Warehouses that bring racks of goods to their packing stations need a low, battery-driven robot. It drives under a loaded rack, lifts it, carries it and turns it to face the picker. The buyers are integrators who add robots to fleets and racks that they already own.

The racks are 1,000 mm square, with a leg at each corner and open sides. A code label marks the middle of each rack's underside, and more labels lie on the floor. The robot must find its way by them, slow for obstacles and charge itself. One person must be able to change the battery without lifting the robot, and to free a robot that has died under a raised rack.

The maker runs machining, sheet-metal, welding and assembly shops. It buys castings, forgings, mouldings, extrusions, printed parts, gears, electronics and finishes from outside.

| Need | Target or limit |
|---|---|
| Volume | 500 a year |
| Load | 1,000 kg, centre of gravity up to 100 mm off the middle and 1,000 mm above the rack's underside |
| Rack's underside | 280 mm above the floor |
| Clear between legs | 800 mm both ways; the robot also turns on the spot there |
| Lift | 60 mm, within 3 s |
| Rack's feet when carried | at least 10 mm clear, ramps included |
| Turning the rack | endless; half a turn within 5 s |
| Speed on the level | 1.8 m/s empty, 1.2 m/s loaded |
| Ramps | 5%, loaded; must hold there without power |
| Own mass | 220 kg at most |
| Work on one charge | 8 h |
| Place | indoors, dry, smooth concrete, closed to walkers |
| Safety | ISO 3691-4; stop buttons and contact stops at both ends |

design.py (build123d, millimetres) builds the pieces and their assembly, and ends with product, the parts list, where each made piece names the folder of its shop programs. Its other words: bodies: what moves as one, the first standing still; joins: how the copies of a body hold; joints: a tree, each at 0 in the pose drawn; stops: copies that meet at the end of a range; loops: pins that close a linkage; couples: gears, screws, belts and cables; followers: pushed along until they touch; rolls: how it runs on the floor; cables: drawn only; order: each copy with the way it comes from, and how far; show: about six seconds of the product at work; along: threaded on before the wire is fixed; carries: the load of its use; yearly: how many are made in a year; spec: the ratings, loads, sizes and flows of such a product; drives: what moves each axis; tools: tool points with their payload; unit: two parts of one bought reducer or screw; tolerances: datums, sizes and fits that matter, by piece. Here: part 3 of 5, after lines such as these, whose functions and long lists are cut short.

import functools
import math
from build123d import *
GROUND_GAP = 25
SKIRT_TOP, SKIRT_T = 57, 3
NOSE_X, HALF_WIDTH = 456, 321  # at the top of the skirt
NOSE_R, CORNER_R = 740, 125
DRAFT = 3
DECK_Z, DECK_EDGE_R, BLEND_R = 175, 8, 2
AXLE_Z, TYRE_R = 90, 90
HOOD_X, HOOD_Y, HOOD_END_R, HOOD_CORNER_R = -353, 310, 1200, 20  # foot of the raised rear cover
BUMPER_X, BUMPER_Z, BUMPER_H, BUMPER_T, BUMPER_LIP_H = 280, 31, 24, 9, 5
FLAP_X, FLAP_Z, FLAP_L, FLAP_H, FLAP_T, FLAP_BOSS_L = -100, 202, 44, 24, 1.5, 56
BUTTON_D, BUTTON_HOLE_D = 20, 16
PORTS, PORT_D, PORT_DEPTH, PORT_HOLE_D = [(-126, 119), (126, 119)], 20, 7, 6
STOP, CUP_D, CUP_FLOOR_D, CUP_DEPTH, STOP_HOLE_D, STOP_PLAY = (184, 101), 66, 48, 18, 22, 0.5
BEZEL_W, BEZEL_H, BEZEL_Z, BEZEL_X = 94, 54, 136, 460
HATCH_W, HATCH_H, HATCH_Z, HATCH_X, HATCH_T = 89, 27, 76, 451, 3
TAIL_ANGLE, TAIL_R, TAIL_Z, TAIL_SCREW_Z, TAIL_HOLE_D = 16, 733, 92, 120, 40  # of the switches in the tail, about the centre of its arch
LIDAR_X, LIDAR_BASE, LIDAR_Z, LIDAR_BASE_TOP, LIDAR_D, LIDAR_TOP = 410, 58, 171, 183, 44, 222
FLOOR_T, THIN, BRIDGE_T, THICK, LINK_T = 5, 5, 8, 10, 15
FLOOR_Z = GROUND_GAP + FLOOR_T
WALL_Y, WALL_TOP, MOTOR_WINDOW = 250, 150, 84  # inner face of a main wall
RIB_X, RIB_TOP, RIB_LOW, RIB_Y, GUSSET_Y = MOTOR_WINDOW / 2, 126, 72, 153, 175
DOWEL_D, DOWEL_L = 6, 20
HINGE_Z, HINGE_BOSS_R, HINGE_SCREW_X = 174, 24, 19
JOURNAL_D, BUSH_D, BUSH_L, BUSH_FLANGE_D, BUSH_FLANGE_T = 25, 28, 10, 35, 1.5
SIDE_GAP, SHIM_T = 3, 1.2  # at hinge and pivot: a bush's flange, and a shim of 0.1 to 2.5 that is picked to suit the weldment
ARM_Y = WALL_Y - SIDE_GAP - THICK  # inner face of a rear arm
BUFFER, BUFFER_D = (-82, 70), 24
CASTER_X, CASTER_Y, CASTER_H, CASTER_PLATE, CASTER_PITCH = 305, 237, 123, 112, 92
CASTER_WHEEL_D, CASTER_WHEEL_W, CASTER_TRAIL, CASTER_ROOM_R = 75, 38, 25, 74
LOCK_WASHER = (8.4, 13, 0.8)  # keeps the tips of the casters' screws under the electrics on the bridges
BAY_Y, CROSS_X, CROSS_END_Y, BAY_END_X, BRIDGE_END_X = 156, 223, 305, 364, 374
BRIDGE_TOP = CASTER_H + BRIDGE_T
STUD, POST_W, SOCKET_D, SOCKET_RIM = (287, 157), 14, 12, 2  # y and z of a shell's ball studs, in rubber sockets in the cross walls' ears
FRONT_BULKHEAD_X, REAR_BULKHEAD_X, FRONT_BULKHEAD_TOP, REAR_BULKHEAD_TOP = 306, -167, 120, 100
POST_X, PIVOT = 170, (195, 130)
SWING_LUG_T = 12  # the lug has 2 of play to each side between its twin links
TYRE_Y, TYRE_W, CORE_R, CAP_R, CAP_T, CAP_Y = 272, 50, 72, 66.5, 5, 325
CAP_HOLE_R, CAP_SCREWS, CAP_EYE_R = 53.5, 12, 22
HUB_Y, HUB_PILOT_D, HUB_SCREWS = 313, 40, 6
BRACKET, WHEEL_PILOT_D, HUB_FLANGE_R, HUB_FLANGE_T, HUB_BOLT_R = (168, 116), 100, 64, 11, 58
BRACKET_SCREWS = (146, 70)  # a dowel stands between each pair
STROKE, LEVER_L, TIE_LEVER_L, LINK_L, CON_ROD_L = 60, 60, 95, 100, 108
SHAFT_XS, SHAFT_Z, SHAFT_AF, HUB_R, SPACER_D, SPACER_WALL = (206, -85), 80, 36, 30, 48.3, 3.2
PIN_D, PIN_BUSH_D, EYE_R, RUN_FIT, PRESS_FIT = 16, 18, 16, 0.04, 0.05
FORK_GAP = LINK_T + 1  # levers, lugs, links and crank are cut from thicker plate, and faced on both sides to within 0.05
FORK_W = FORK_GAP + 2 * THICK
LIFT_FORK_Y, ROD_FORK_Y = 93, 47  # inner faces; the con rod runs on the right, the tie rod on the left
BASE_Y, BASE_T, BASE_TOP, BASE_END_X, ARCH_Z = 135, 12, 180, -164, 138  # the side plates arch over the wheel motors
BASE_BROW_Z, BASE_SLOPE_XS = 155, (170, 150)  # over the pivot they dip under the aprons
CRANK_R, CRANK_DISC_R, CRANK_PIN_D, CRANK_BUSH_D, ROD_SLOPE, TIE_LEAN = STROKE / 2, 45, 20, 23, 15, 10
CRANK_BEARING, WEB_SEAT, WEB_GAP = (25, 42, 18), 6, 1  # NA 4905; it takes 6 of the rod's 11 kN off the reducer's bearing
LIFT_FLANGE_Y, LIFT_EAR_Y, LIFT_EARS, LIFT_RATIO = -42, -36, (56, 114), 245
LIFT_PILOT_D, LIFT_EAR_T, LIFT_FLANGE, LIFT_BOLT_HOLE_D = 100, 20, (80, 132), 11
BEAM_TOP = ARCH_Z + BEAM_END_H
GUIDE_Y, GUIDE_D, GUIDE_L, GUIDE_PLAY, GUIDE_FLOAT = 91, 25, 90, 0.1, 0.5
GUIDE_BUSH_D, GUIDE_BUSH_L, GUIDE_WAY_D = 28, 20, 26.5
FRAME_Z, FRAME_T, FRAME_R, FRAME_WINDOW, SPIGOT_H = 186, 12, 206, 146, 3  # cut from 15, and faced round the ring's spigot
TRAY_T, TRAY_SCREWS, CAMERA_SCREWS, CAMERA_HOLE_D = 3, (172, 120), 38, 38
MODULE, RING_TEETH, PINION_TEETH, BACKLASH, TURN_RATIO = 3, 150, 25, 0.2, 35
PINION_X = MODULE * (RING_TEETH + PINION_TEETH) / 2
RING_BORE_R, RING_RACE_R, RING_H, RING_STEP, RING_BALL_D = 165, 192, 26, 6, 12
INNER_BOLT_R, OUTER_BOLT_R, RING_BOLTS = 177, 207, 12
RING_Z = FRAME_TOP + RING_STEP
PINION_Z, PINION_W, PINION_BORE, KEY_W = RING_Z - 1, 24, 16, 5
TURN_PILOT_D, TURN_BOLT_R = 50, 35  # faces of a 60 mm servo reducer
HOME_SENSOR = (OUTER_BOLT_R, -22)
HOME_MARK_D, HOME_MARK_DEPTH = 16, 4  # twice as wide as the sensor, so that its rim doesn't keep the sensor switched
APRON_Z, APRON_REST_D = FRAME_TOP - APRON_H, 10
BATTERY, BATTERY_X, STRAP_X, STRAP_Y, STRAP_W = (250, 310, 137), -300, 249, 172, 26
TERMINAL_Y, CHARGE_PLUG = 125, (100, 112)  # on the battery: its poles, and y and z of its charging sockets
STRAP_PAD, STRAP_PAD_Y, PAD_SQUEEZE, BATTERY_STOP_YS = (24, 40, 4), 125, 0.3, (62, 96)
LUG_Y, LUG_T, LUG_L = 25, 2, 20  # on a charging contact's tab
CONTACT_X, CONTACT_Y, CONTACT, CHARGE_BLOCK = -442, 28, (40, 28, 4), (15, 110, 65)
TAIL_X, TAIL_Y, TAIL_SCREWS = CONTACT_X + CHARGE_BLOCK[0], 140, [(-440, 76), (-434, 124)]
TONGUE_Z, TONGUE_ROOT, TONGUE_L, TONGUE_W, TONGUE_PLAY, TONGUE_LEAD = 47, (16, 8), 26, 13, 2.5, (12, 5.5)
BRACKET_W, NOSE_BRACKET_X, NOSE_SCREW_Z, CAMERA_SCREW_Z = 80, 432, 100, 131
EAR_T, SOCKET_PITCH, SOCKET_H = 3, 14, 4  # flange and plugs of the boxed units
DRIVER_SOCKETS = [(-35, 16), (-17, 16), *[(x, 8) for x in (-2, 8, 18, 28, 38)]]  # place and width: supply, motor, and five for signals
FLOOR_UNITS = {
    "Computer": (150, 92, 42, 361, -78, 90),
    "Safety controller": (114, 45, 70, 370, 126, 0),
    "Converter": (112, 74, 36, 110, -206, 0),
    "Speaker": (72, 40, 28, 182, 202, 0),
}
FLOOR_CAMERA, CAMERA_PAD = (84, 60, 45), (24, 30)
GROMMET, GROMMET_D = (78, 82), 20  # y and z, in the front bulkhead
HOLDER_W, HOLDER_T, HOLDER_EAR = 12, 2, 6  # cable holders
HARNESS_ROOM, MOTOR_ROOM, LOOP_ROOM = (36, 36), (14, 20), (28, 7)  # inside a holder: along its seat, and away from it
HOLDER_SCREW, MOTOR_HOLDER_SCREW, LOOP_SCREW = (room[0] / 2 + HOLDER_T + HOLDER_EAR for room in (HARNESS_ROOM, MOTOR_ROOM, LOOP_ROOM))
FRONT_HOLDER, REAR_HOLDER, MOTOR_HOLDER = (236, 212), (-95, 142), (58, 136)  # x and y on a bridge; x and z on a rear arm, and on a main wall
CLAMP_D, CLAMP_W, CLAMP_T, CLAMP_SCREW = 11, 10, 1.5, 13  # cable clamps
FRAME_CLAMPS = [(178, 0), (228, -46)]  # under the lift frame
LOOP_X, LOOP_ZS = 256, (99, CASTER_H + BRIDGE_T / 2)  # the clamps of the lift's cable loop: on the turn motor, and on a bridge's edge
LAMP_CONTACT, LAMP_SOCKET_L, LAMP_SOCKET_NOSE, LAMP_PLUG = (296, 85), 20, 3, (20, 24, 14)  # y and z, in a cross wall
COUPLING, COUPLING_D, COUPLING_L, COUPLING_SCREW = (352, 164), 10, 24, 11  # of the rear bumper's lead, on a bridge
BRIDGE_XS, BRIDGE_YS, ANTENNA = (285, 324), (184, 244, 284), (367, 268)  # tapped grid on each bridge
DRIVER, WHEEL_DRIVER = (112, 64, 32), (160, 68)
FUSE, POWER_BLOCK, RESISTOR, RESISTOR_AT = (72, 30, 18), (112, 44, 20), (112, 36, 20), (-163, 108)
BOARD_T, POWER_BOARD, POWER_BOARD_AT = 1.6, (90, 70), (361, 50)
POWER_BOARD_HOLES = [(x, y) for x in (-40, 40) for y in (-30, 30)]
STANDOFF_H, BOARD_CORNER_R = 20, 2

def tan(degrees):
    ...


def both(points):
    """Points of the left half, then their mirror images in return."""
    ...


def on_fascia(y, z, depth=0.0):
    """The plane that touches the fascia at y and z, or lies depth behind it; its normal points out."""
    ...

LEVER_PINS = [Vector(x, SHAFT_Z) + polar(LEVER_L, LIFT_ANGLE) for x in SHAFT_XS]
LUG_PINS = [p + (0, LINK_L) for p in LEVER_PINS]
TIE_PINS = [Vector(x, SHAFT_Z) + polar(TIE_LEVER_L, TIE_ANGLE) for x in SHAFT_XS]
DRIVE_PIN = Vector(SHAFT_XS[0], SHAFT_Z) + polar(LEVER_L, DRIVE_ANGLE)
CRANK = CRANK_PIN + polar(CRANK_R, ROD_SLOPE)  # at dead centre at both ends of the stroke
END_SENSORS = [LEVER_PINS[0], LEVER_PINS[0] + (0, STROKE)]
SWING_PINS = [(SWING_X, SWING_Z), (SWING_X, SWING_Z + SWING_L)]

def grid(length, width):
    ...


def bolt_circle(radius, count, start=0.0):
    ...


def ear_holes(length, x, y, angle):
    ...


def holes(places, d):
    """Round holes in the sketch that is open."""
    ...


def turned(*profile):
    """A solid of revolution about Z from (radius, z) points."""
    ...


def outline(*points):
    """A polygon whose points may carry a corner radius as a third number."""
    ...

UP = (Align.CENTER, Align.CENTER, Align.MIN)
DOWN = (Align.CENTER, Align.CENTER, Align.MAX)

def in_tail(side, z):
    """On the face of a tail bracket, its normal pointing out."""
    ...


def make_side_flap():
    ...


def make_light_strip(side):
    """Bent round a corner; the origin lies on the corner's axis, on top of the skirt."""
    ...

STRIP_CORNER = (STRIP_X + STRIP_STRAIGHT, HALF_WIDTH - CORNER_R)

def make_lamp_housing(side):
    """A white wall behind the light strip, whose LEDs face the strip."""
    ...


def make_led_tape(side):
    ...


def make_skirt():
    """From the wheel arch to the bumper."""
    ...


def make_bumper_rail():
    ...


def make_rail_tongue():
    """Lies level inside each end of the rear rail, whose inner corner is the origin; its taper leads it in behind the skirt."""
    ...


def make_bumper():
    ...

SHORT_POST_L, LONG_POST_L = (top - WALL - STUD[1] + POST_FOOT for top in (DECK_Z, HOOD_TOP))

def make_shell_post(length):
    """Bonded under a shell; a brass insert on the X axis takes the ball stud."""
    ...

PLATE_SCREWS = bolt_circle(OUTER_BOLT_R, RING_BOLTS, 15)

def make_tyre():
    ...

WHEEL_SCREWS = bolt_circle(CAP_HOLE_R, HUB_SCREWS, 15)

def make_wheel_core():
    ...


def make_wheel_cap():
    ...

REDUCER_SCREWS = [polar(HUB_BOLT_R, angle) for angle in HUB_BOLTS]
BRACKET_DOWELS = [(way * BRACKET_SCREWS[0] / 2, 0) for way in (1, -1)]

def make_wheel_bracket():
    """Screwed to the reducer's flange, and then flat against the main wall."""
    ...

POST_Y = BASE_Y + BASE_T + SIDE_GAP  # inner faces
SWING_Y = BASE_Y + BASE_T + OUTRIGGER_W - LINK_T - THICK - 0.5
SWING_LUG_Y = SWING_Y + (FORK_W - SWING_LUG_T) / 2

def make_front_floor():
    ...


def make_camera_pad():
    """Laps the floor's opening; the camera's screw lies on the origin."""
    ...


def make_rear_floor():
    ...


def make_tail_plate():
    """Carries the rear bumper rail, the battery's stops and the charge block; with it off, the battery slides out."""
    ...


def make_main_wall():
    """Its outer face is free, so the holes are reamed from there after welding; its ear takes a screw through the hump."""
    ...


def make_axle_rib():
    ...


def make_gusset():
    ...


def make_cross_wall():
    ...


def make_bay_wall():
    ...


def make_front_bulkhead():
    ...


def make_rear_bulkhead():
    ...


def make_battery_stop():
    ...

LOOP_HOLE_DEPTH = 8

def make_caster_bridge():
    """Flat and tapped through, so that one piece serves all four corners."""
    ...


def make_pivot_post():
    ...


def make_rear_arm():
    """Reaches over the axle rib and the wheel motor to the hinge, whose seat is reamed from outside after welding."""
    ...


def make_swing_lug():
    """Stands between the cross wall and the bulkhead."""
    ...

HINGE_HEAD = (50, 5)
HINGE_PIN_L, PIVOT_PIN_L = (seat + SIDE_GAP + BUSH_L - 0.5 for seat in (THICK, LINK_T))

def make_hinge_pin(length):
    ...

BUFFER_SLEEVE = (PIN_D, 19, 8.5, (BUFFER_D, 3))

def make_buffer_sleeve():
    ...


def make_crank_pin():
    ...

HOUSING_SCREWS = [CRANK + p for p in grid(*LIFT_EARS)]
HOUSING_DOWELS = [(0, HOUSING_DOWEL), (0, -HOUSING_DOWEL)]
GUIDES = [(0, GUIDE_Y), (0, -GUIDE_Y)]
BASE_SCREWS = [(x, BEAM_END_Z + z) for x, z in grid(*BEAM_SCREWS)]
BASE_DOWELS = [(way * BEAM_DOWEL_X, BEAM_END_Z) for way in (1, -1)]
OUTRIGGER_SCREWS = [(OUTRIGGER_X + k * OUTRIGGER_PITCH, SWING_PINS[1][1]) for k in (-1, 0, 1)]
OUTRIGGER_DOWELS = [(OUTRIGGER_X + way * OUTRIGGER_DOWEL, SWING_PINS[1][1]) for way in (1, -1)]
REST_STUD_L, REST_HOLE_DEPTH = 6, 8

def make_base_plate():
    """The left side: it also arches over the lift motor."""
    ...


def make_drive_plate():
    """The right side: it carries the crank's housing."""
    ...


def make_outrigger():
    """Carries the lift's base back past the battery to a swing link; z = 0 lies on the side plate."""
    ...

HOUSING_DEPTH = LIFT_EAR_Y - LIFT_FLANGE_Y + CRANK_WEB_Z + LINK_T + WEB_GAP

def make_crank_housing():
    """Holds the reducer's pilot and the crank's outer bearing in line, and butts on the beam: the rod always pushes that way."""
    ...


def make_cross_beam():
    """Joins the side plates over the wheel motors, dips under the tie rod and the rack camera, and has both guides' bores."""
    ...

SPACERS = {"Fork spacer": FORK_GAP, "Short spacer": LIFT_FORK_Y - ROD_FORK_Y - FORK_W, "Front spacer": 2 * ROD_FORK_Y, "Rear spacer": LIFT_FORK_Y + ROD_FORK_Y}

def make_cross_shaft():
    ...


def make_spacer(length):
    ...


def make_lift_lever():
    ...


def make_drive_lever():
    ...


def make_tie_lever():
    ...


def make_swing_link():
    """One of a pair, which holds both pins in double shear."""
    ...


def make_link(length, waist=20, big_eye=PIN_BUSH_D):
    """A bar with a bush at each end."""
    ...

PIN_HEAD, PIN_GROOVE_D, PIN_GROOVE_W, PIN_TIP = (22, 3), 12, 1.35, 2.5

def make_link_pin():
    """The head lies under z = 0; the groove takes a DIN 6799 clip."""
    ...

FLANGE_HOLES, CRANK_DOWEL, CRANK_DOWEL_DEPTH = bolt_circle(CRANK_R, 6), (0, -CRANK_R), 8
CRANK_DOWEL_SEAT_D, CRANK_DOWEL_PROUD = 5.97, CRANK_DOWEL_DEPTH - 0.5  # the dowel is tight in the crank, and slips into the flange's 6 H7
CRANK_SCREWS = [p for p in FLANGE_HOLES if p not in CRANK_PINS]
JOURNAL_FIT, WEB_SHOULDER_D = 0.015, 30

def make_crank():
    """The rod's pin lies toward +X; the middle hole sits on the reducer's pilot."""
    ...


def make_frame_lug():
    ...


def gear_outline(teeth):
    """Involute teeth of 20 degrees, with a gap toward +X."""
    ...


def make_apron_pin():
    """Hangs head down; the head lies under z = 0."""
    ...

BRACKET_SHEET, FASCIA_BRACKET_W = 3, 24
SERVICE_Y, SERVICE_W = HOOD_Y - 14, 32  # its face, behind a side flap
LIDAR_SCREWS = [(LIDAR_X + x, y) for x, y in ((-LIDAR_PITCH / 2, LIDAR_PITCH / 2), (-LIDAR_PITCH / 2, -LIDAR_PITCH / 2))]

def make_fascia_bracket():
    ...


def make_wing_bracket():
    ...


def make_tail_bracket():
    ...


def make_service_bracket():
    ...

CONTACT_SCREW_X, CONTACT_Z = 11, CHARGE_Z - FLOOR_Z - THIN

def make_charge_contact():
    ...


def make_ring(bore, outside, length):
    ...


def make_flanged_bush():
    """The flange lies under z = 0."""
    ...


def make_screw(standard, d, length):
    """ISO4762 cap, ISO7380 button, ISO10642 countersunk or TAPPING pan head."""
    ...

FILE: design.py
def make_clip():
    """DIN 6799 for a groove of 12, open toward +X."""
    with BuildPart() as part:
        with BuildSketch():
            Circle(23 / 2)
            Circle(PIN_GROOVE_D / 2, mode=Mode.SUBTRACT)
            Rectangle(12, 10.4, align=(Align.MIN, Align.CENTER), mode=Mode.SUBTRACT)
        extrude(amount=1.3)
    return part.part


def make_nut(bore, flats, high):
    with BuildPart() as part:
        with BuildSketch():
            RegularPolygon(flats / 2, 6, major_radius=False)
            Circle(bore / 2, mode=Mode.SUBTRACT)
        extrude(amount=high)
    return part.part


def make_dowel():
    """m6, with a thread in its top to pull it by."""
    with BuildPart() as part:
        Cylinder((DOWEL_D + 0.012) / 2, DOWEL_L, align=UP)
        chamfer(part.edges().filter_by(GeomType.CIRCLE), 0.4)
        with Locations((0, 0, DOWEL_L)):
            Hole(4 / 2, 6)
    return part.part


def make_crank_dowel():
    """h6, and plain: a punch reaches it through the crank."""
    with BuildPart() as part:
        Cylinder((DOWEL_D - 0.008) / 2, DOWEL_L, align=UP)
        chamfer(part.edges().filter_by(GeomType.CIRCLE), 0.4)
    return part.part


def make_ball_stud():
    """The thread stands above z = 0."""
    with BuildPart() as part:
        add(turned((0, 10), (2.5, 10), (2.5, 0), (3.5, 0), (3.5, -2), (2.5, -2), (2.5, -9), (0, -9)))
        with Locations((0, 0, -9)):
            Sphere(8 / 2)
    return part.part


def make_stud_socket():
    """z = 0 on the cross wall; its throat closes over the ball by 0.3 a side."""
    r = SOCKET_D / 2
    return turned((4.5, SOCKET_RIM), (r + 2, SOCKET_RIM), (r + 2, 0), (r, 0), (r, -THIN), (r + 0.7, -THIN), (r - 0.5, -THIN - 3), (4.1, -THIN - 3), (4.1, -6.2), (3.7, -5.4), (3.7, -1.5))


def make_grommet():
    r = GROMMET_D / 2
    return turned((r - 2.5, -2), (r + 2, -2), (r + 2, 0), (r, 0), (r, THIN), (r + 0.8, THIN), (r - 0.5, THIN + 2), (r - 2.5, THIN + 2))


def make_cable_holder(wide, high):
    """Its loop latches shut over the cables, which run along X."""
    outside = Vector(wide, high) + (2 * HOLDER_T, 2 * HOLDER_T)
    screw = outside.X / 2 + HOLDER_EAR
    with BuildPart() as part:
        with BuildSketch(Plane.YZ):
            with Locations((0, outside.Y / 2)):
                RectangleRounded(outside.X, outside.Y, 4)
                RectangleRounded(wide, high, 2, mode=Mode.SUBTRACT)
            Rectangle(screw + HOLDER_EAR, HOLDER_T, align=(Align.MIN, Align.MIN))
        extrude(amount=HOLDER_W / 2, both=True)
        with Locations((0, screw, HOLDER_T)):
            Hole(4.5 / 2, HOLDER_T)
    return part.part


def make_cable_clamp():
    """A lined loop round a cable that runs along X."""
    with BuildPart() as part:
        with BuildSketch(Plane.YZ):
            with Locations((0, CLAMP_D / 2 + CLAMP_T)):
                Circle(CLAMP_D / 2 + CLAMP_T)
            Rectangle(CLAMP_SCREW + 5, HOLDER_T, align=(Align.MIN, Align.MIN))
            holes([(0, CLAMP_D / 2 + CLAMP_T)], CLAMP_D)
        extrude(amount=CLAMP_W / 2, both=True)
        with Locations((0, CLAMP_SCREW, HOLDER_T)):
            Hole(4.5 / 2, HOLDER_T)
    return part.part


def make_cable_lug():
    with BuildPart() as part:
        with BuildSketch():
            SlotCenterPoint((4, 0), (8, 0), 9)
            holes([(0, 0)], 4.3)
        extrude(amount=LUG_T)
        with BuildSketch(Plane.YZ.offset(8)):
            with Locations((0, 4)):
                Circle(3.5)
        extrude(amount=LUG_L - 8)
    return part.part


def make_apron_rest():
    with BuildPart() as part:
        Cylinder(APRON_REST_D / 2, APRON_Z - BASE_BROW_Z, align=UP)
        Cylinder(4 / 2, REST_STUD_L, align=DOWN)
    return part.part


def make_strap_pad():
    with BuildPart() as part:
        Box(*STRAP_PAD, align=DOWN)
    return part.part


def make_insert():
    with BuildPart() as part:
        Cylinder(6 / 2, 8, align=DOWN)
        Hole(5 / 2)
    return part.part


def make_standoff():
    with BuildPart() as part:
        with BuildSketch():
            RegularPolygon(5.5 / 2, 6, major_radius=False)
        extrude(amount=STANDOFF_H)
        Cylinder(3 / 2, FLOOR_T, align=DOWN)
        with Locations((0, 0, STANDOFF_H)):
            Hole(3 / 2, 7)
    return part.part


KEY_L = 22


def make_key():
    with BuildPart() as part:
        with BuildSketch(Plane.YZ.offset(PINION_BORE / 2 - 3)):
            SlotOverall(KEY_L, KEY_W, rotation=90)
        extrude(amount=KEY_W)
    return part.part


# ---------------------------------------------------------------- bought: drives. z runs toward the output.
ENCODER_L, MOTOR_SOCKET, SOCKET_BACK = 28, (24, 7, 24), 54

def make_motor(frame, top, length, socket=MOTOR_SOCKET, socket_at=(0, SOCKET_BACK)):
    """A servo motor's case: stator, end shields, brake and a round encoder cover; its socket lies toward +Y."""
    with BuildPart() as part:
        with BuildSketch(Plane.XY.offset(top)) as section:
            Rectangle(frame, frame)
            chamfer(section.vertices(), frame / 7)
        extrude(amount=ENCODER_L - length)
        for z in (top - 10, top - 0.6 * length):
            with BuildSketch(Plane.XY.offset(z)):
                Rectangle(frame + 2, frame + 2)
                Circle(frame / 2 - 1, mode=Mode.SUBTRACT)
            extrude(amount=-1.5, mode=Mode.SUBTRACT)
        with Locations((0, 0, top - length)):
            Cylinder(0.35 * frame, ENCODER_L, align=UP)
            with Locations((socket_at[0], frame / 2 - 1, socket_at[1])):
                Box(*socket, align=(Align.CENTER, Align.MIN, Align.CENTER))
        add(make_rotor(frame, top, length, 1, 0.05), mode=Mode.SUBTRACT)
    return part.part


def make_rotor(frame, top, length, nose, room=0.0):
    """Magnet drum and shaft, whose nose is the reducer's sun."""
    shaft, drum = (19 if frame > 60 else 14) / 2 + room, frame * 0.27 + 10 * room
    low, high = top - 0.56 * length - room, top - 14 + room
    return turned((0, low - 14), (shaft, low - 14), (shaft, low), (drum, low), (drum, high), (shaft, high), (shaft, top + nose), (0, top + nose))


# wheel unit: z = 0 on the reducer's flange
WHEEL_FLANGE_Y = WALL_Y + 2 * THICK
WHEEL_MOTOR = (80, 0, 160)
HUB_Z = HUB_Y - WHEEL_FLANGE_Y
MOTOR_PLUG, MOTOR_PLUG_NOSE, MOTOR_PLUG_DROP = (26, 10), 10, 5.5  # width and height over its socket; beyond it, and down toward the case
WHEEL_SOCKET = Pos(0, WHEEL_MOTOR[0] / 2 - 1 + MOTOR_SOCKET[1], SOCKET_BACK - WHEEL_MOTOR[2])
PLUG_SCREWS, PLUG_THREAD_L = [Pos(x, 0) * Rot(-90, 0, 0) for x in (8, -8)], 8


def make_wheel_motor():
    """Its front shield is the unit's pilot."""
    with BuildPart() as part:
        add(make_motor(*WHEEL_MOTOR))
        with BuildSketch():
            Circle((WHEEL_PILOT_D - RUN_FIT) / 2)
            Circle(WHEEL_MOTOR[0] / 4, mode=Mode.SUBTRACT)
        extrude(amount=1 - THICK)
        with Locations(*[WHEEL_SOCKET * place for place in PLUG_SCREWS]):
            Hole(3 / 2, PLUG_THREAD_L)
    return part.part


def make_motor_plug():
    """Screwed on the socket, whose middle is the origin, and leads both cables off along the case, toward +Z."""
    (wide, high), edge = MOTOR_PLUG, MOTOR_SOCKET[2] / 2
    nose = edge + MOTOR_PLUG_NOSE
    with BuildPart() as part:
        with BuildSketch(Plane.YZ):
            add(outline((0, 2 - edge), (high, 2 - edge, 5), (high, nose, 1), (-MOTOR_PLUG_DROP, nose), (-MOTOR_PLUG_DROP, edge), (0, edge)))
        extrude(amount=wide / 2, both=True)
        with Locations(*PLUG_SCREWS):
            Hole(3.4 / 2)
    return part.part


def make_wheel_reducer():
    with BuildPart() as part:
        add(turned((9.6, 0), (HUB_FLANGE_R, 0), (HUB_FLANGE_R, HUB_FLANGE_T), (47, HUB_FLANGE_T), (47, HUB_Z - 8), (9.6, HUB_Z - 8)))
        with Locations(*[(x, y, HUB_FLANGE_T) for x, y in REDUCER_SCREWS]):
            Hole(6 / 2, HUB_FLANGE_T)
    return part.part


def make_wheel_hub():
    with BuildPart() as part:
        add(turned((0, HUB_Z - 7.9), (47.05, HUB_Z - 7.9), (47.05, HUB_FLANGE_T + 1), (61, HUB_FLANGE_T + 1), (61, HUB_Z), (HUB_PILOT_D / 2 - 0.02, HUB_Z), (HUB_PILOT_D / 2 - 0.02, HUB_Z + 5), (0, HUB_Z + 5)))
        with Locations(*[(x, y, HUB_Z) for x, y in WHEEL_SCREWS]):
            Hole(6 / 2, 13)
    return part.part


# lift gearmotor: z = 0 on the face of its ears
LIFT_MOTOR, LIFT_OUTPUT_Z = (80, -121, 137), LIFT_EAR_Y - LIFT_FLANGE_Y


def make_lift_reducer():
    pilot = (LIFT_PILOT_D - RUN_FIT) / 2
    with BuildPart() as part:
        add(turned((9.6, LIFT_MOTOR[1]), (40, LIFT_MOTOR[1]), (40, -88), (55, -88), (57.5, -85), (57.5, 0), (pilot, 0), (pilot, 5), (9.6, 5)))
        with BuildSketch():
            RectangleRounded(*LIFT_FLANGE, 6)
            holes(grid(*LIFT_EARS), 10)
        extrude(amount=-LIFT_EAR_T)
        with Locations((0, 0, 5)):
            Hole(40.05, 35)
    return part.part


def make_lift_output():
    with BuildPart() as part:
        add(turned((0, -29.9), (40, -29.9), (40, LIFT_OUTPUT_Z), (9.98, LIFT_OUTPUT_Z), (9.98, LIFT_OUTPUT_Z + 10), (0, LIFT_OUTPUT_Z + 10)))
        with Locations(*[(x, y, LIFT_OUTPUT_Z) for x, y in FLANGE_HOLES]):
            Hole(8 / 2, 15)
        with Locations((*CRANK_DOWEL, LIFT_OUTPUT_Z)):
            Hole(DOWEL_D / 2, CRANK_DOWEL_DEPTH)
    return part.part


# turn gearmotor: z = 0 on its flange
TURN_MOTOR, TURN_SHOULDER = (60, -44, 114), PINION_Z - FRAME_Z
TURN_SHAFT_TOP = TURN_SHOULDER + PINION_W - 0.5


TURN_SOCKET, TURN_SOCKET_AT = (18, 12, 24), (11.5, 100)  # both cables leave it downward, along the case
TURN_CLAMP_HOLE = Pos(PINION_X - LOOP_X - LOOP_SCREW, TURN_MOTOR[0] / 2, LOOP_ZS[0] - FRAME_Z) * Rot(-90, 0, 0)


def make_turn_motor():
    with BuildPart() as part:
        add(make_motor(*TURN_MOTOR, TURN_SOCKET, TURN_SOCKET_AT))
        with Locations(TURN_CLAMP_HOLE):
            Hole(4 / 2, LOOP_HOLE_DEPTH)
    return part.part


def make_turn_reducer():
    pilot = (TURN_PILOT_D - RUN_FIT) / 2
    with BuildPart() as part:
        add(turned((7.1, TURN_MOTOR[1]), (31, TURN_MOTOR[1]), (31, -1), (pilot, -1), (pilot, TURN_SHOULDER - 1), (12.55, TURN_SHOULDER - 1), (12.55, -25), (7.1, -25)))
        with BuildSketch():
            RectangleRounded(66, 66, 6)
            Circle(20, mode=Mode.SUBTRACT)
        extrude(amount=-10)
        with Locations(*bolt_circle(TURN_BOLT_R, 4, 45)):
            Hole(5 / 2, 10)
    return part.part


def make_turn_output():
    radius = PINION_BORE / 2 - 0.01
    with BuildPart() as part:
        add(turned((0, -24.9), (12.5, -24.9), (12.5, TURN_SHOULDER), (radius, TURN_SHOULDER), (radius, TURN_SHAFT_TOP - 0.5), (radius - 0.5, TURN_SHAFT_TOP), (0, TURN_SHAFT_TOP)))
        with Locations((0, 0, TURN_SHOULDER + PINION_W / 2)):
            add(make_key(), mode=Mode.SUBTRACT)
        with Locations((0, 0, TURN_SHAFT_TOP)):
            Hole(5 / 2, 12)
    return part.part


def make_inner_ring():
    with BuildPart() as part:
        add(make_ring(2 * RING_BORE_R, 2 * RING_RACE_R - 0.1, RING_H))
        with Locations((0, 0, (RING_H + RING_STEP) / 2)):
            Torus(RING_RACE_R, RING_BALL_D / 2)  # the row of balls
        with Locations(*[(x, y, RING_H) for x, y in bolt_circle(INNER_BOLT_R, RING_BOLTS)]):
            CounterSinkHole(9 / 2, 18 / 2, counter_sink_angle=90)
    return part.part


def make_outer_ring():
    with BuildPart() as part:
        with BuildSketch():
            add(gear_outline(RING_TEETH))
            Circle(RING_RACE_R, mode=Mode.SUBTRACT)
        extrude(amount=RING_H, dir=(0, 0, 1))
        with Locations((0, 0, (RING_H - RING_STEP) / 2)):
            Torus(RING_RACE_R, RING_BALL_D / 2 + 0.02, mode=Mode.SUBTRACT)
        with Locations(*[(x, y, RING_H) for x, y in PLATE_SCREWS]):
            Hole(8 / 2, 16)
        with Locations(Pos(*HOME_SENSOR) * Rot(180, 0, 0)):
            Hole(HOME_MARK_D / 2, HOME_MARK_DEPTH)  # the home sensor's mark
    return part.part


# casters: z = 0 on the floor, under the swivel
CASTER_AXLE_Z, CASTER_HEAD_Z, CASTER_PLATE_T = CASTER_WHEEL_D / 2, 96, 6


def make_caster_plate():
    with BuildPart() as part:
        with BuildSketch(Plane.XY.offset(CASTER_H)):
            RectangleRounded(CASTER_PLATE, CASTER_PLATE, 10)
            holes(grid(CASTER_PITCH, CASTER_PITCH), 9)
        extrude(amount=-CASTER_PLATE_T)
        with Locations((0, 0, CASTER_HEAD_Z + 0.1)):
            Cylinder(48, CASTER_H - CASTER_HEAD_Z - 1, align=UP)
            Cylinder(12.05, 22, align=UP, mode=Mode.SUBTRACT)
    return part.part


def make_caster_fork():
    inside, low = CASTER_WHEEL_W + 1.5, CASTER_HEAD_Z - 14
    with BuildPart() as part:
        with Locations((0, 0, low)):
            Cylinder(48, 14, align=UP)
            Cylinder(12, 35, align=UP)
        for side in (1, -1):
            leg = outline((-24, low + 5), (24, low + 5), (24, low - 6), (12 - CASTER_TRAIL, CASTER_AXLE_Z - 16, 10), (-16 - CASTER_TRAIL, CASTER_AXLE_Z - 16, 12))
            extrude(Plane.XZ.offset(-side * inside) * leg, 5, dir=(0, side, 0))
        with Locations(Plane.XZ * Pos(-CASTER_TRAIL, CASTER_AXLE_Z)):
            Cylinder(6, 2 * inside + 12)
        for side in (1, -1):
            with BuildSketch(Plane.XZ.offset(side * (inside + 5))):
                with Locations((-CASTER_TRAIL, CASTER_AXLE_Z)):
                    RegularPolygon(17 / 2, 6, major_radius=False)
            extrude(amount=side * 7)
    return part.part


def make_caster_wheels():
    """Twin wheels on one sleeve."""
    wide, radius = CASTER_WHEEL_W + 1, CASTER_WHEEL_D / 2
    half = [(6.05, wide), (14, wide), (17, wide - 3), (25, wide - 3), (27, wide), (radius, wide, 4), (radius, 1, 4), (12, 1)]
    with BuildPart() as part:
        with BuildSketch(Plane.XZ):
            add(outline(*half, *[(r, -z, *rest) for r, z, *rest in reversed(half)]))
        revolve(axis=Axis.Z)
    return part.part


# ---------------------------------------------------------------- bought: electrics
def socket_places(length, width, height):
    """Where the keyed plugs sit, in rows on top of a unit."""
    count = int((length - 24) // SOCKET_PITCH)
    return [Pos(SOCKET_PITCH * (k - (count - 1) / 2), y, height - SOCKET_H) for y in ((-width / 4, width / 4) if width > 42 else (0,)) for k in range(count)]


def unit_case(length, width, height):
    """A box on a flange with two ears."""
    with BuildPart() as part:
        with BuildSketch():
            RectangleRounded(length, width, 4)
            holes(ear_holes(length, 0, 0, 0), 4.5)
        extrude(amount=EAR_T)
        with BuildSketch():
            RectangleRounded(length - 24, width, 1)
        extrude(amount=height - SOCKET_H)
    return part.part


def make_unit(length, width, height, socket=(11, 10)):
    with BuildPart() as part:
        add(unit_case(length, width, height))
        with Locations(*socket_places(length, width, height)):
            Box(*socket, SOCKET_H, align=UP)
    return part.part


HEAVY_SOCKET = (13, 16)
MINUS_SOCKET = Plane((-28, POWER_BLOCK[1] / 2, 10), x_dir=(1, 0, 0), z_dir=(0, 1, 0)).location


def make_power_block():
    """The battery's minus comes in at the side."""
    with BuildPart() as part:
        add(make_unit(*POWER_BLOCK, HEAVY_SOCKET))
        with Locations(MINUS_SOCKET):
            Box(16, 12, SOCKET_H, align=UP)
    return part.part


def driver_socket(x):
    return Plane((x, DRIVER[1] / 2, DRIVER[2] / 2), x_dir=(1, 0, 0), z_dir=(0, 1, 0)).location


def make_driver():
    """Its keyed plugs sit along one side."""
    length, width, height = DRIVER
    with BuildPart() as part:
        add(unit_case(*DRIVER))
        for x, wide in DRIVER_SOCKETS:
            with Locations(driver_socket(x)):
                Box(wide, wide, SOCKET_H, align=UP)
        with Locations((0, 0, height - SOCKET_H)):
            with GridLocations(0, 6, 1, int(width // 6)):
                Box(length - 30, 2, SOCKET_H, align=UP)  # fins
    return part.part


def make_contactor():
    length = FUSE[0]
    with BuildPart() as part:
        with BuildSketch():
            SlotOverall(length, 30)
            holes(ear_holes(length, 0, 0, 0), 4.5)
        extrude(amount=EAR_T)
        Cylinder(21, 46, align=UP)
        with Locations((11, 0, 46), (-11, 0, 46)):
            Cylinder(4, 8, align=UP)
    return part.part


def make_floor_camera():
    length, width, height = FLOOR_CAMERA
    with BuildPart() as part:
        with BuildSketch():
            RectangleRounded(length, width, 4)
            holes(ear_holes(length, 0, 0, 0), 4.5)
        extrude(amount=EAR_T)
        Cone(width / 2, 20, height, align=UP)  # hood with the ring light
        Box(29, 29, height + 30, align=UP)
        Cone(22, 10, height - 5, align=UP, mode=Mode.SUBTRACT)
    return part.part


RACK_CAMERA_L = 32


def make_rack_camera():
    """Drops into the well from above; z = 0 under its flange."""
    with BuildPart() as part:
        with BuildSketch():
            RectangleRounded(CAMERA_SCREWS + 12, CAMERA_SCREWS + 12, 6)
            holes(grid(CAMERA_SCREWS, CAMERA_SCREWS), 3.4)
        extrude(amount=EAR_T)
        Cylinder(CAMERA_HOLE_D / 2 - 1, RACK_CAMERA_L, align=DOWN)
        Cylinder(12, EAR_T + 2, align=UP)
    return part.part


def make_obstacle_camera():
    with BuildPart() as part:
        with BuildSketch():
            RectangleRounded(68, 24, 5)
        extrude(amount=12)
        with Locations((22, 0, 12), (0, 0, 12), (-22, 0, 12)):
            Cylinder(6, 2, align=UP)
        with Locations(*[Pos(x, CAMERA_SCREW_Z - BEZEL_Z) * Rot(180, 0, 0) for x in (22, -22)]):
            Hole(3 / 2, 7)
    return part.part


LIDAR_EAR_T = 5


def make_lidar():
    base, top, r = LIDAR_BASE_TOP - LIDAR_Z, LIDAR_TOP - LIDAR_Z, LIDAR_D / 2
    with BuildPart() as part:
        with BuildSketch():
            RectangleRounded(LIDAR_BASE, LIDAR_BASE, 5)
        extrude(amount=base)
        chamfer(part.faces().sort_by(Axis.Z)[-1].edges(), 3)
        add(turned((0, base), (r + 1, base), (r - 1, top - 9), (r, top - 8), (r, top - 3), (r - 3, top), (0, top)))
        with Locations(*[(x - LIDAR_X, y, base) for x, y in LIDAR_SCREWS]):
            CounterBoreHole(4.5 / 2, 8 / 2, base - LIDAR_EAR_T)
    return part.part


def make_battery():
    length, _, high = BATTERY
    with BuildPart() as part:
        Box(*BATTERY, align=UP)
        fillet(part.edges(), 6)
        with Locations((0, TERMINAL_Y, high), (0, -TERMINAL_Y, high)):
            Box(30, 30, 18, align=UP)  # power plugs, with the auxiliary and signal sockets
        with Locations(*[(-length / 2 - 5, side * CHARGE_PLUG[0], CHARGE_PLUG[1]) for side in (1, -1)]):
            Box(12, 14, 16)
        with BuildSketch(Plane.YZ.offset(-length / 2)):  # the handle, folded down
            with Locations((0, high - 28)):
                RectangleRounded(120, 42, 12)
                RectangleRounded(100, 22, 4, mode=Mode.SUBTRACT)
        extrude(amount=-9)
    return part.part


ISOLATOR, ISOLATOR_STUD = (40, 40, 38), 11


def make_isolator():
    """Goes through its bracket from behind, whose face is z = 0; Y is up."""
    with BuildPart() as part:
        with Locations((0, 0, -BRACKET_SHEET)):
            Box(*ISOLATOR, align=DOWN)
            Cylinder(STOP_HOLE_D / 2, BRACKET_SHEET + 8, align=UP)
        Box(6, STOP_HOLE_D - 2, 17, align=UP)  # the key
        with Locations(*[Pos(way * ISOLATOR_STUD, ISOLATOR[1] / 2, -28) * Rot(-90, 0, 0) for way in (1, -1)]):
            Cylinder(7, 4, align=UP)
    return part.part


def make_port_sensor():
    """Its rim lies on z = 0."""
    return turned((0, -22), (PORT_HOLE_D / 2, -22), (PORT_HOLE_D / 2, 0), (4.5, 0), (4.5, 1), (0, 1.5))


def make_button():
    r = BUTTON_D / 2
    return turned((0, -28), (BUTTON_HOLE_D / 2, -28), (BUTTON_HOLE_D / 2, 0), (r, 0), (r, 1), (r - 1.5, 2.5), (4, 2.5), (4, 1.5), (3, 1.5), (3, 2.5), (0, 2.5))


def make_stop_button():
    r = STOP_HOLE_D / 2
    with BuildPart() as part:
        with BuildSketch(Plane.XZ):
            add(outline((0, -28), (r, -28), (r, 0), (14, 0), (14, 5), (10, 6), (10, 10), (16.5, 11), (16.5, 20, 5), (0, 22)))
        revolve(axis=Axis.Z)
    return part.part


def make_sensor():
    """An M8 barrel whose face lies on z = 0."""
    with BuildPart() as part:
        Cylinder(8 / 2, 30, align=DOWN)
    return part.part


def make_lamp_socket():
    """An M8 barrel with a sprung plunger, whose tip lies on z = 0."""
    return turned((0, -LAMP_SOCKET_L), (4, -LAMP_SOCKET_L), (4, -2), (2.5, -2), (2.5, 0), (0, 0))


def make_lamp_plug():
    """A block with the ring contacts that the plunger meets, in its face on z = 0."""
    length, width, height = LAMP_PLUG
    with BuildPart() as part:
        with BuildSketch():
            RectangleRounded(width, height, 1)
        extrude(amount=length)
    return part.part


def make_bumper_socket():
    """Lies along X, on an ear; the plug comes from +X."""
    with BuildPart() as part:
        with Locations((0, COUPLING_SCREW / 2)):
            Box(HOLDER_W, COUPLING_SCREW + COUPLING_D, HOLDER_T, align=UP)
        with Locations(Pos(0, 0, COUPLING_D / 2 + 1) * Rot(0, 90, 0)):
            Cylinder(COUPLING_D / 2, COUPLING_L)
        with Locations((0, COUPLING_SCREW, HOLDER_T)):
            Hole(4.5 / 2, HOLDER_T)
    return part.part


def make_bumper_plug():
    """Its coupling nut lies on z = 0."""
    r = COUPLING_D / 2
    return turned((0, 0), (r, 0), (r, 8), (r - 1, 8), (r - 1, 18), (r - 2, COUPLING_L), (0, COUPLING_L))


def make_antenna():
    return turned((0, -7), (2, -7), (2, 0), (10, 0), (10, 6), (7, 30), (0, 30))


# ---------------------------------------------------------------- places
SIDES = (1, -1)  # left, right
CORNERS = [(way, side) for way in (1, -1) for side in SIDES]  # front left, front right, rear left, rear right
X, Y, Z, BACK, RIGHT, BELOW = (1, 0, 0), (0, 1, 0), (0, 0, 1), (-1, 0, 0), (0, -1, 0), (0, 0, -1)
HALF_TURN, FLIP = Rot(0, 0, 180), Rot(180, 0, 0)


def lengthwise(y, thickness, at=(0, 0), angle=0):
    """A plate drawn in x and z; y is its face toward the robot's middle."""
    x, z = tuple(at)[:2]
    return Pos(x, y + thickness * (y > 0), z) * Rot(90, 0, 0) * Rot(0, 0, angle)


def crosswise(x, side=1):
    """A thin plate drawn in y and z; x is its face toward the axle."""
    return Rot(0, 0, 90 - 90 * side) * Plane.YZ.offset(side * x - THIN * (side * x < 0)).location


def along_y(at, y, way):
    x, z = tuple(at)[:2]
    return Plane((x, y, z), x_dir=X, z_dir=(0, way, 0)).location


def outward(at, y):
    return along_y(at, y, math.copysign(1, y))


def inward(at, y):
    return along_y(at, y, -math.copysign(1, y))


def upward(at, z):
    return Pos(*tuple(at)[:2], z)


def forward(x, y, z):
    return Plane.YZ.offset(x).location * Pos(y, z)


def on_axle(side, y):
    return Plane((0, side * y, AXLE_Z), x_dir=(-side, 0, 0), z_dir=(0, side, 0)).location


def at_corner(way, side, point, z):
    return Pos(way * point[0], side * point[1], z)


def caster(way, side):
    return at_corner(way, side, (CASTER_X, CASTER_Y), 0)


def on_bridge(way, side, column, length):
    """A unit that lies across a bridge, from its first row of holes."""
    return at_corner(way, side, (BRIDGE_XS[column], BRIDGE_YS[0] + length / 2 - 6), BRIDGE_TOP) * Rot(0, 0, 90)


def ear_screws(place, length):
    return [place * upward(p, EAR_T) for p in ear_holes(length, 0, 0, 0)]


LINK_Y, ROD_Y = (y + THICK + 0.5 for y in (LIFT_FORK_Y, ROD_FORK_Y))
FORK_YS = [side * (LIFT_FORK_Y + k * (THICK + FORK_GAP)) for side in SIDES for k in (0, 1)]
ROD_FORK_YS, SWING_YS = [(y, y + THICK + FORK_GAP) for y in (ROD_FORK_Y, SWING_Y)]
SHAFTS = [(x, SHAFT_Z) for x in SHAFT_XS]
FRONT_SHAFT, REAR_SHAFT = SHAFTS
# (shaft, y of the face toward the middle): in the lift forks, in the tie forks, and in the drive fork
FORK_SPACERS = [*[(p, side * (LIFT_FORK_Y + THICK)) for p in SHAFTS for side in SIDES], *[(p, ROD_FORK_Y + THICK) for p in SHAFTS], (FRONT_SHAFT, -ROD_FORK_Y - THICK)]
SHORT_SPACERS = [(p, side * (ROD_FORK_Y + FORK_W)) for p, side in ((FRONT_SHAFT, 1), (REAR_SHAFT, 1), (FRONT_SHAFT, -1))]
LINK_PINS = [
    *[inward(p, side * (LIFT_FORK_Y + FORK_W)) for p in LEVER_PINS + LUG_PINS for side in SIDES],
    *[outward(p, ROD_FORK_Y) for p in TIE_PINS],
    outward(DRIVE_PIN, -ROD_FORK_Y),
    *[outward(p, side * SWING_Y) for p in SWING_PINS for side in SIDES],
]
HINGE_PINS, PIVOT_PINS = [[inward(p, side * y) for side in SIDES] for p, y in (((0, HINGE_Z), WALL_Y + THICK), (PIVOT, POST_Y + LINK_T))]
BUFFERS = [inward(BUFFER, side * WALL_Y) for side in SIDES]
BASE_OUTSIDE = BASE_Y + BASE_T
LIFT_DRIVE = along_y(CRANK, LIFT_EAR_Y, -1)
LIFT_MOTOR_AT = LIFT_DRIVE * Rot(0, 0, -90)  # its socket looks forward
LIFT_CRANK = LIFT_DRIVE * Pos(0, 0, LIFT_OUTPUT_Z) * Rot(0, 0, 180 + ROD_SLOPE)
TURN_DRIVE = Pos(PINION_X, 0, FRAME_Z)
CHARGER = Plane((CONTACT_X, 0, FLOOR_Z + THIN), x_dir=RIGHT, z_dir=BACK).location
CONTACTS = [CHARGER * Pos(side * CONTACT_Y, CONTACT_Z) for side in SIDES]
LUGS = [place * Pos(0, LUG_Y) * FLIP * Rot(0, 0, 90 - 90 * side) for place, side in zip(CONTACTS, SIDES)]
STOP_BUTTONS, ISOLATOR_AT = [on_fascia(*STOP, CUP_DEPTH).location, in_tail(-1, TAIL_Z).location], in_tail(1, TAIL_Z).location
TAIL_SHELL = NOSE_R - TAIL_R - (TAIL_SCREW_Z - 3.8 - SKIRT_TOP) * tan(DRAFT)  # from a tail bracket to where a screw's head bears
SERVICE_BRACKETS = [Pos(FLAP_X, 0) * Rot(0, 0, 90 * side) for side in SIDES]
# 48 V socket behind the left flap, socket for the pendant's brake button behind the right one, network socket behind the lower cover
SERVICE_PORTS = [*[outward((FLAP_X, FLAP_Z), side * SERVICE_Y) for side in SIDES], forward(NOSE_BRACKET_X, 0, HATCH_Z)]
FLAPS = [Plane((FLAP_X, side * (HOOD_Y - (FLAP_Z - DECK_Z) * tan(DRAFT)), FLAP_Z), x_dir=X, z_dir=(0, side, tan(DRAFT))).location for side in SIDES]
PORT_SENSORS = [on_fascia(y, z, PORT_DEPTH).location for y, z in PORTS]
UNITS = {name: Pos(x, y, FLOOR_Z) * Rot(0, 0, angle) for name, (_, _, _, x, y, angle) in FLOOR_UNITS.items()}
FLOOR_CAMERA_AT = Pos(0, 0, FLOOR_Z - EAR_T) * Rot(0, 0, 90)
CAMERA_EARS = ear_holes(FLOOR_CAMERA[0], 0, 0, 90)
UNIT_SCREWS = [*[place for name, at in UNITS.items() for place in ear_screws(at, FLOOR_UNITS[name][0])], *[upward(p, FLOOR_Z - EAR_T) * FLIP for p in CAMERA_EARS]]
HOLDERS = [
    *[at_corner(1, side, FRONT_HOLDER, BRIDGE_TOP) * Rot(0, 0, 90 - 90 * side) for side in SIDES],
    *[Plane((REAR_HOLDER[0], side * ARM_Y, REAR_HOLDER[1]), x_dir=(-side, 0, 0), z_dir=(0, -side, 0)).location for side in SIDES],
]
MOTOR_HOLDERS = [Plane((MOTOR_HOLDER[0], side * WALL_Y, MOTOR_HOLDER[1]), x_dir=(-side, 0, 0), z_dir=(0, -side, 0)).location for side in SIDES]
MOTOR_PLUGS = [on_axle(side, WHEEL_FLANGE_Y) * WHEEL_SOCKET for side in SIDES]
CLAMPS = [upward(p, FRAME_Z) * FLIP for p in FRAME_CLAMPS]
LOOP_CLAMPS = [Plane((LOOP_X, y, z), x_dir=(0, 0, way), z_dir=(0, way, 0)).location for y, z, way in zip((-TURN_MOTOR[0] / 2, -BAY_Y), LOOP_ZS, (-1, 1))]
LAMP_SOCKETS = [Plane((way * (CROSS_X + THIN + LAMP_SOCKET_NOSE), side * LAMP_CONTACT[0], LAMP_CONTACT[1]), x_dir=(0, side, 0), z_dir=(way, 0, 0)).location for way, side in CORNERS]
LAMP_PLUG_SHIFT = (LAMP_PLUG[1] - LAMP_PLUG[2]) / 2  # toward the lamp's housing, on whose ledge it lies
COUPLING_AT = at_corner(-1, -1, COUPLING, BRIDGE_TOP) * HALF_TURN
BUMPER_PLUG_AT = COUPLING_AT * Pos(COUPLING_L / 2, 0, COUPLING_D / 2 + 1) * Rot(0, 90, 0)
# left wheel, right wheel, turntable, lift
DRIVERS = [*[on_axle(side, WALL_Y + THICK) * Pos(-side * WHEEL_DRIVER[0], WHEEL_DRIVER[1] - AXLE_Z) for side in SIDES], *[on_bridge(1, side, 1, DRIVER[0]) for side in (-1, 1)]]
# contactor, fuse, power block, braking resistor
POWER_UNITS = [
    *[(on_bridge(-1, side, column, length), length) for side, column, length in ((-1, 0, FUSE[0]), (-1, 1, FUSE[0]), (1, 0, POWER_BLOCK[0]))],
    (on_axle(1, ARM_Y + THICK) * Pos(-RESISTOR_AT[0], RESISTOR_AT[1] - AXLE_Z), RESISTOR[0]),  # the steel arm takes its heat
]
BOARD_Z = FLOOR_Z + STANDOFF_H
BOARD_HOLES = [upward(POWER_BOARD_AT, BOARD_Z) * Pos(*p) for p in POWER_BOARD_HOLES]
LAMPS_AT = [[Rot(0, 0, turn) * at_corner(1, side, STRIP_CORNER, SKIRT_TOP) for turn in (0, 180)] for side in SIDES]  # left-handed, right-handed
SENSORS = [*[inward(p, BASE_Y - 1.5) for p in END_SENSORS], upward(HOME_SENSOR, RING_Z - 1.5)]
CASTER_SCREWS = [caster(*corner) * upward(p, CASTER_H - CASTER_PLATE_T) * FLIP for corner in CORNERS for p in grid(CASTER_PITCH, CASTER_PITCH)]
STUDS = [Plane((way * (CROSS_X + THIN + SOCKET_RIM), side * STUD[0], STUD[1]), x_dir=Y, z_dir=(way, 0, 0)).location for way, side in CORNERS]
SHELL_POSTS = [Pos(place.position + Plane(place).z_dir * POST_W / 2) for place in STUDS]

if __name__ == "__main__":
    wrapped_bush = make_ring(PIN_D, PIN_BUSH_D + PRESS_FIT, LINK_T)
    main_wall, gusset, cross_wall, bay_wall, skirt, rail, tongue = make_main_wall(), make_gusset(), make_cross_wall(), make_bay_wall(), make_skirt(), make_bumper_rail(), make_rail_tongue()
    bridge, pivot_post, rear_arm, swing_lug, swing_link, outrigger = make_caster_bridge(), make_pivot_post(), make_rear_arm(), make_swing_lug(), make_swing_link(), make_outrigger()
    hinge_pin, pivot_pin, shim = make_hinge_pin(HINGE_PIN_L), make_hinge_pin(PIVOT_PIN_L), make_ring(JOURNAL_D, BUSH_FLANGE_D, SHIM_T)
    flanged_bush, sleeve, buffer = make_flanged_bush(), make_buffer_sleeve(), make_ring(PIN_D - RUN_FIT, BUFFER_D, BUFFER_SLEEVE[1])
    caster_plate, caster_fork, caster_wheels, lock_washer = make_caster_plate(), make_caster_fork(), make_caster_wheels(), make_ring(*LOCK_WASHER)
    wheel_motor, wheel_rotor, wheel_reducer, wheel_hub = make_wheel_motor(), make_rotor(*WHEEL_MOTOR, HUB_Z - 8), make_wheel_reducer(), make_wheel_hub()
    wheel_bracket, wheel_core, tyre, wheel_cap = make_wheel_bracket(), make_wheel_core(), make_tyre(), make_wheel_cap()
    cross_shaft, crank_pin, spacers = make_cross_shaft(), make_crank_pin(), {name: make_spacer(length) for name, length in SPACERS.items()}
    lift_lever, drive_lever, tie_lever = make_lift_lever(), make_drive_lever(), make_tie_lever()
    link, link_pin, clip, frame_lug = make_link(LINK_L), make_link_pin(), make_clip(), make_frame_lug()
    left_strip, right_strip, side_flap, bumper = make_light_strip(1), make_light_strip(-1), make_side_flap(), make_bumper()
    short_post, long_post, fascia_bracket, contact = make_shell_post(SHORT_POST_L), make_shell_post(LONG_POST_L), make_fascia_bracket(), make_charge_contact()
    driver, standoff, button, stop_button, sensor, antenna = make_driver(), make_standoff(), make_button(), make_stop_button(), make_sensor(), make_antenna()

    left_lamp, right_lamp, left_tape, right_tape, port_sensor = make_lamp_housing(1), make_lamp_housing(-1), make_led_tape(1), make_led_tape(-1), make_port_sensor()
    wing_bracket, tail_bracket, service_bracket, camera_pad, battery_stop = make_wing_bracket(), make_tail_bracket(), make_service_bracket(), make_camera_pad(), make_battery_stop()
    ball_stud, stud_socket, holder, clamp, cable_lug, strap_pad, dowel = make_ball_stud(), make_stud_socket(), make_cable_holder(*HARNESS_ROOM), make_cable_clamp(), make_cable_lug(), make_strap_pad(), make_dowel()
    apron_pin, apron_rest, angled_plug, lamp_socket, lamp_plug = make_apron_pin(), make_apron_rest(), make_motor_plug(), make_lamp_socket(), make_lamp_plug()
    motor_holder, loop_clamp = make_cable_holder(*MOTOR_ROOM), make_cable_holder(*LOOP_ROOM)

    assembly = Compound(children=[
        Pos(0, 0, GROUND_GAP) * make_front_floor(),  # Front floor-1
        Pos(0, 0, FLOOR_Z) * Rot(0, 180, 0) * make_rear_floor(),  # Rear floor-1
        *[Rot(0, 0, 90 - 90 * way) * lengthwise(way * side * (HALF_WIDTH - SKIRT_T), SKIRT_T) * skirt for way, side in CORNERS],  # Skirt
        *[Rot(0, 0, turn) * rail for turn in (0, 180)],  # Bumper rail
        *[Pos(-BUMPER_X, side * (HALF_WIDTH - SKIRT_T), TONGUE_Z + THIN * (side > 0)) * Rot(90 + 90 * side, 0, 0) * tongue for side in SIDES],  # Rail tongue
        Pos(0, 0, FLOOR_Z) * make_tail_plate(),  # Tail plate-1
        *[upward(p, FLOOR_Z + THIN) * make_screw("ISO7380", 6, 10) for p in both(TAIL_SCREWS)],  # Tail screw
        *[lengthwise(side * WALL_Y, THICK) * main_wall for side in SIDES],  # Main wall
        crosswise(-RIB_X) * make_axle_rib(),  # Axle rib-1
        *[crosswise(RIB_X, side) * gusset for side in SIDES],  # Gusset
        *[crosswise(way * CROSS_X, side) * cross_wall for way, side in CORNERS],  # Cross wall
        *[Rot(0, 0, 90 - 90 * way) * lengthwise(way * side * BAY_Y, THIN) * bay_wall for way, side in CORNERS],  # Bay wall
        crosswise(FRONT_BULKHEAD_X) * make_front_bulkhead(),  # Front bulkhead-1
        crosswise(REAR_BULKHEAD_X) * make_rear_bulkhead(),  # Rear bulkhead-1
        *[Rot(0, 0, 90 - 90 * way) * (Pos(0, 0, CASTER_H) if way == side else Pos(0, 0, BRIDGE_TOP) * FLIP) * bridge for way, side in CORNERS],  # Caster bridge
        *[lengthwise(side * POST_Y, LINK_T) * pivot_post for side in SIDES],  # Pivot post
        *[lengthwise(side * ARM_Y, THICK) * rear_arm for side in SIDES],  # Rear arm
        *[lengthwise(side * SWING_LUG_Y, SWING_LUG_T) * swing_lug for side in SIDES],  # Swing lug
        *[upward(p, FLOOR_Z) * Rot(0, 0, 90 * side) * camera_pad for p, side in zip(CAMERA_EARS, SIDES)],  # Camera pad
        *[Pos(0, 0, THIN) * crosswise(TAIL_X, side) * battery_stop for side in SIDES],  # Battery stop

        *[inward((0, HINGE_Z), side * (ARM_Y + THICK)) * flanged_bush for side in SIDES],  # Hinge bush
        *[place * Pos(0, 0, THICK) * shim for place in HINGE_PINS],  # Hinge shim
        *[place * hinge_pin for place in HINGE_PINS],  # Hinge pin
        *[place * Pos(way * HINGE_SCREW_X, 0, -HINGE_HEAD[1]) * FLIP * make_screw("ISO4762", 5, 14) for place in HINGE_PINS + PIVOT_PINS for way in (1, -1)],  # Hinge screw
        *[place * sleeve for place in BUFFERS],  # Buffer sleeve
        *[place * Pos(0, 0, BUFFER_SLEEVE[1] + BUFFER_SLEEVE[3][1]) * make_screw("ISO4762", 8, 30) for place in BUFFERS],  # Buffer screw
        *[place * buffer for place in BUFFERS],  # Hinge buffer
        *[inward(PIVOT, side * BASE_OUTSIDE) * flanged_bush for side in SIDES],  # Pivot bush
        *[place * Pos(0, 0, LINK_T) * shim for place in PIVOT_PINS],  # Pivot shim
        *[place * pivot_pin for place in PIVOT_PINS],  # Pivot pin

        *[caster(*corner) * caster_plate for corner in CORNERS],  # Caster plate
        *[caster(*corner) * caster_fork for corner in CORNERS],  # Caster fork
        *[caster(*corner) * along_y((-CASTER_TRAIL, CASTER_AXLE_Z), 0, 1) * caster_wheels for corner in CORNERS],  # Caster wheels
        *[place * lock_washer for place in CASTER_SCREWS],  # Caster washer
        *[place * Pos(0, 0, LOCK_WASHER[2]) * make_screw("ISO4762", 8, 14) for place in CASTER_SCREWS],  # Caster screw

        *[on_axle(side, WHEEL_FLANGE_Y) * wheel_motor for side in SIDES],  # Wheel motor
        *[on_axle(side, WHEEL_FLANGE_Y) * wheel_rotor for side in SIDES],  # Wheel rotor
        *[on_axle(side, WHEEL_FLANGE_Y) * wheel_reducer for side in SIDES],  # Wheel reducer
        *[on_axle(side, WHEEL_FLANGE_Y) * wheel_hub for side in SIDES],  # Wheel hub
        *[on_axle(side, WALL_Y + THICK) * wheel_bracket for side in SIDES],  # Wheel bracket
        *[on_axle(side, WALL_Y + THICK) * Pos(*p) * FLIP * make_screw("ISO10642", 6, 20) for side in SIDES for p in REDUCER_SCREWS],  # Reducer screw
        *[on_axle(side, WALL_Y) * Pos(*p) * dowel for side in SIDES for p in BRACKET_DOWELS],  # Bracket dowel
        *[on_axle(side, WHEEL_FLANGE_Y) * Pos(*p) * make_screw("ISO10642", 8, 20) for side in SIDES for p in grid(*BRACKET_SCREWS)],  # Bracket screw
        *[on_axle(side, TYRE_Y) * wheel_core for side in SIDES],  # Wheel core
        *[on_axle(side, TYRE_Y) * tyre for side in SIDES],  # Tyre
        *[on_axle(side, CAP_Y - CAP_T) * wheel_cap for side in SIDES],  # Wheel cap
        *[on_axle(side, CAP_Y) * Pos(*p) * make_screw("ISO10642", 3, 10) for side in SIDES for p in bolt_circle(CAP_HOLE_R, CAP_SCREWS)],  # Cap screw
        *[on_axle(side, CAP_Y - CAP_T) * Pos(*p) * make_screw("ISO10642", 6, 16) for side in SIDES for p in WHEEL_SCREWS],  # Wheel screw

        lengthwise(BASE_Y, BASE_T) * make_base_plate(),  # Base plate-1
        lengthwise(-BASE_Y, BASE_T) * make_drive_plate(),  # Drive plate-1
        *[outward(p, side * BASE_Y) * flanged_bush for side in SIDES for p in SHAFTS],  # Shaft bush
        Location() * make_cross_beam(),  # Cross beam-1
        *[upward(p, BEAM_TOP - GUIDE_BUSH_L) * make_ring(GUIDE_D, GUIDE_BUSH_D + PRESS_FIT, GUIDE_BUSH_L) for p in GUIDES],  # Guide bush
        *[outward(p, side * BASE_OUTSIDE) * make_screw("ISO7380", 8, 25) for side in SIDES for p in BASE_SCREWS],  # Base screw
        *[outward(p, side * (BASE_OUTSIDE - DOWEL_L)) * dowel for side in SIDES for p in BASE_DOWELS],  # Base dowel
        *[outward((0, SWING_PINS[1][1]), side * BASE_OUTSIDE) * outrigger for side in SIDES],  # Outrigger
        *[inward(p, side * BASE_Y) * make_screw("ISO10642", 10, 30) for side in SIDES for p in OUTRIGGER_SCREWS],  # Outrigger screw
        *[inward(p, side * (BASE_Y + DOWEL_L)) * dowel for side in SIDES for p in OUTRIGGER_DOWELS],  # Outrigger dowel
        LIFT_DRIVE * make_crank_housing(),  # Crank housing-1
        LIFT_DRIVE * Pos(0, 0, HOUSING_DEPTH) * make_ring(WEB_SHOULDER_D + 0.05, CRANK_BEARING[1] + JOURNAL_FIT, CRANK_BEARING[2]),  # Needle cage-1
        LIFT_DRIVE * Pos(0, 0, HOUSING_DEPTH) * make_ring(CRANK_BEARING[0], WEB_SHOULDER_D, CRANK_BEARING[2]),  # Needle race-1
        *[outward(CRANK + p, DOWEL_L - BASE_OUTSIDE) * dowel for p in HOUSING_DOWELS],  # Housing dowel
        *[outward(p, -BASE_OUTSIDE) * make_screw("ISO4762", 10, 130) for p in HOUSING_SCREWS],  # Housing screw
        LIFT_MOTOR_AT * make_motor(*LIFT_MOTOR),  # Lift motor-1
        LIFT_DRIVE * make_rotor(*LIFT_MOTOR, -30 - LIFT_MOTOR[1]),  # Lift rotor-1
        LIFT_DRIVE * make_lift_reducer(),  # Lift reducer-1
        LIFT_CRANK * Pos(0, 0, -LIFT_OUTPUT_Z) * make_lift_output(),  # Lift output-1
        LIFT_CRANK * make_crank(),  # Crank-1
        LIFT_CRANK * upward(CRANK_DOWEL, -CRANK_DOWEL_PROUD) * make_crank_dowel(),  # Crank dowel-1
        *[LIFT_CRANK * upward(p, LINK_T) * make_screw("ISO10642", 8, 25) for p in CRANK_SCREWS],  # Crank screw
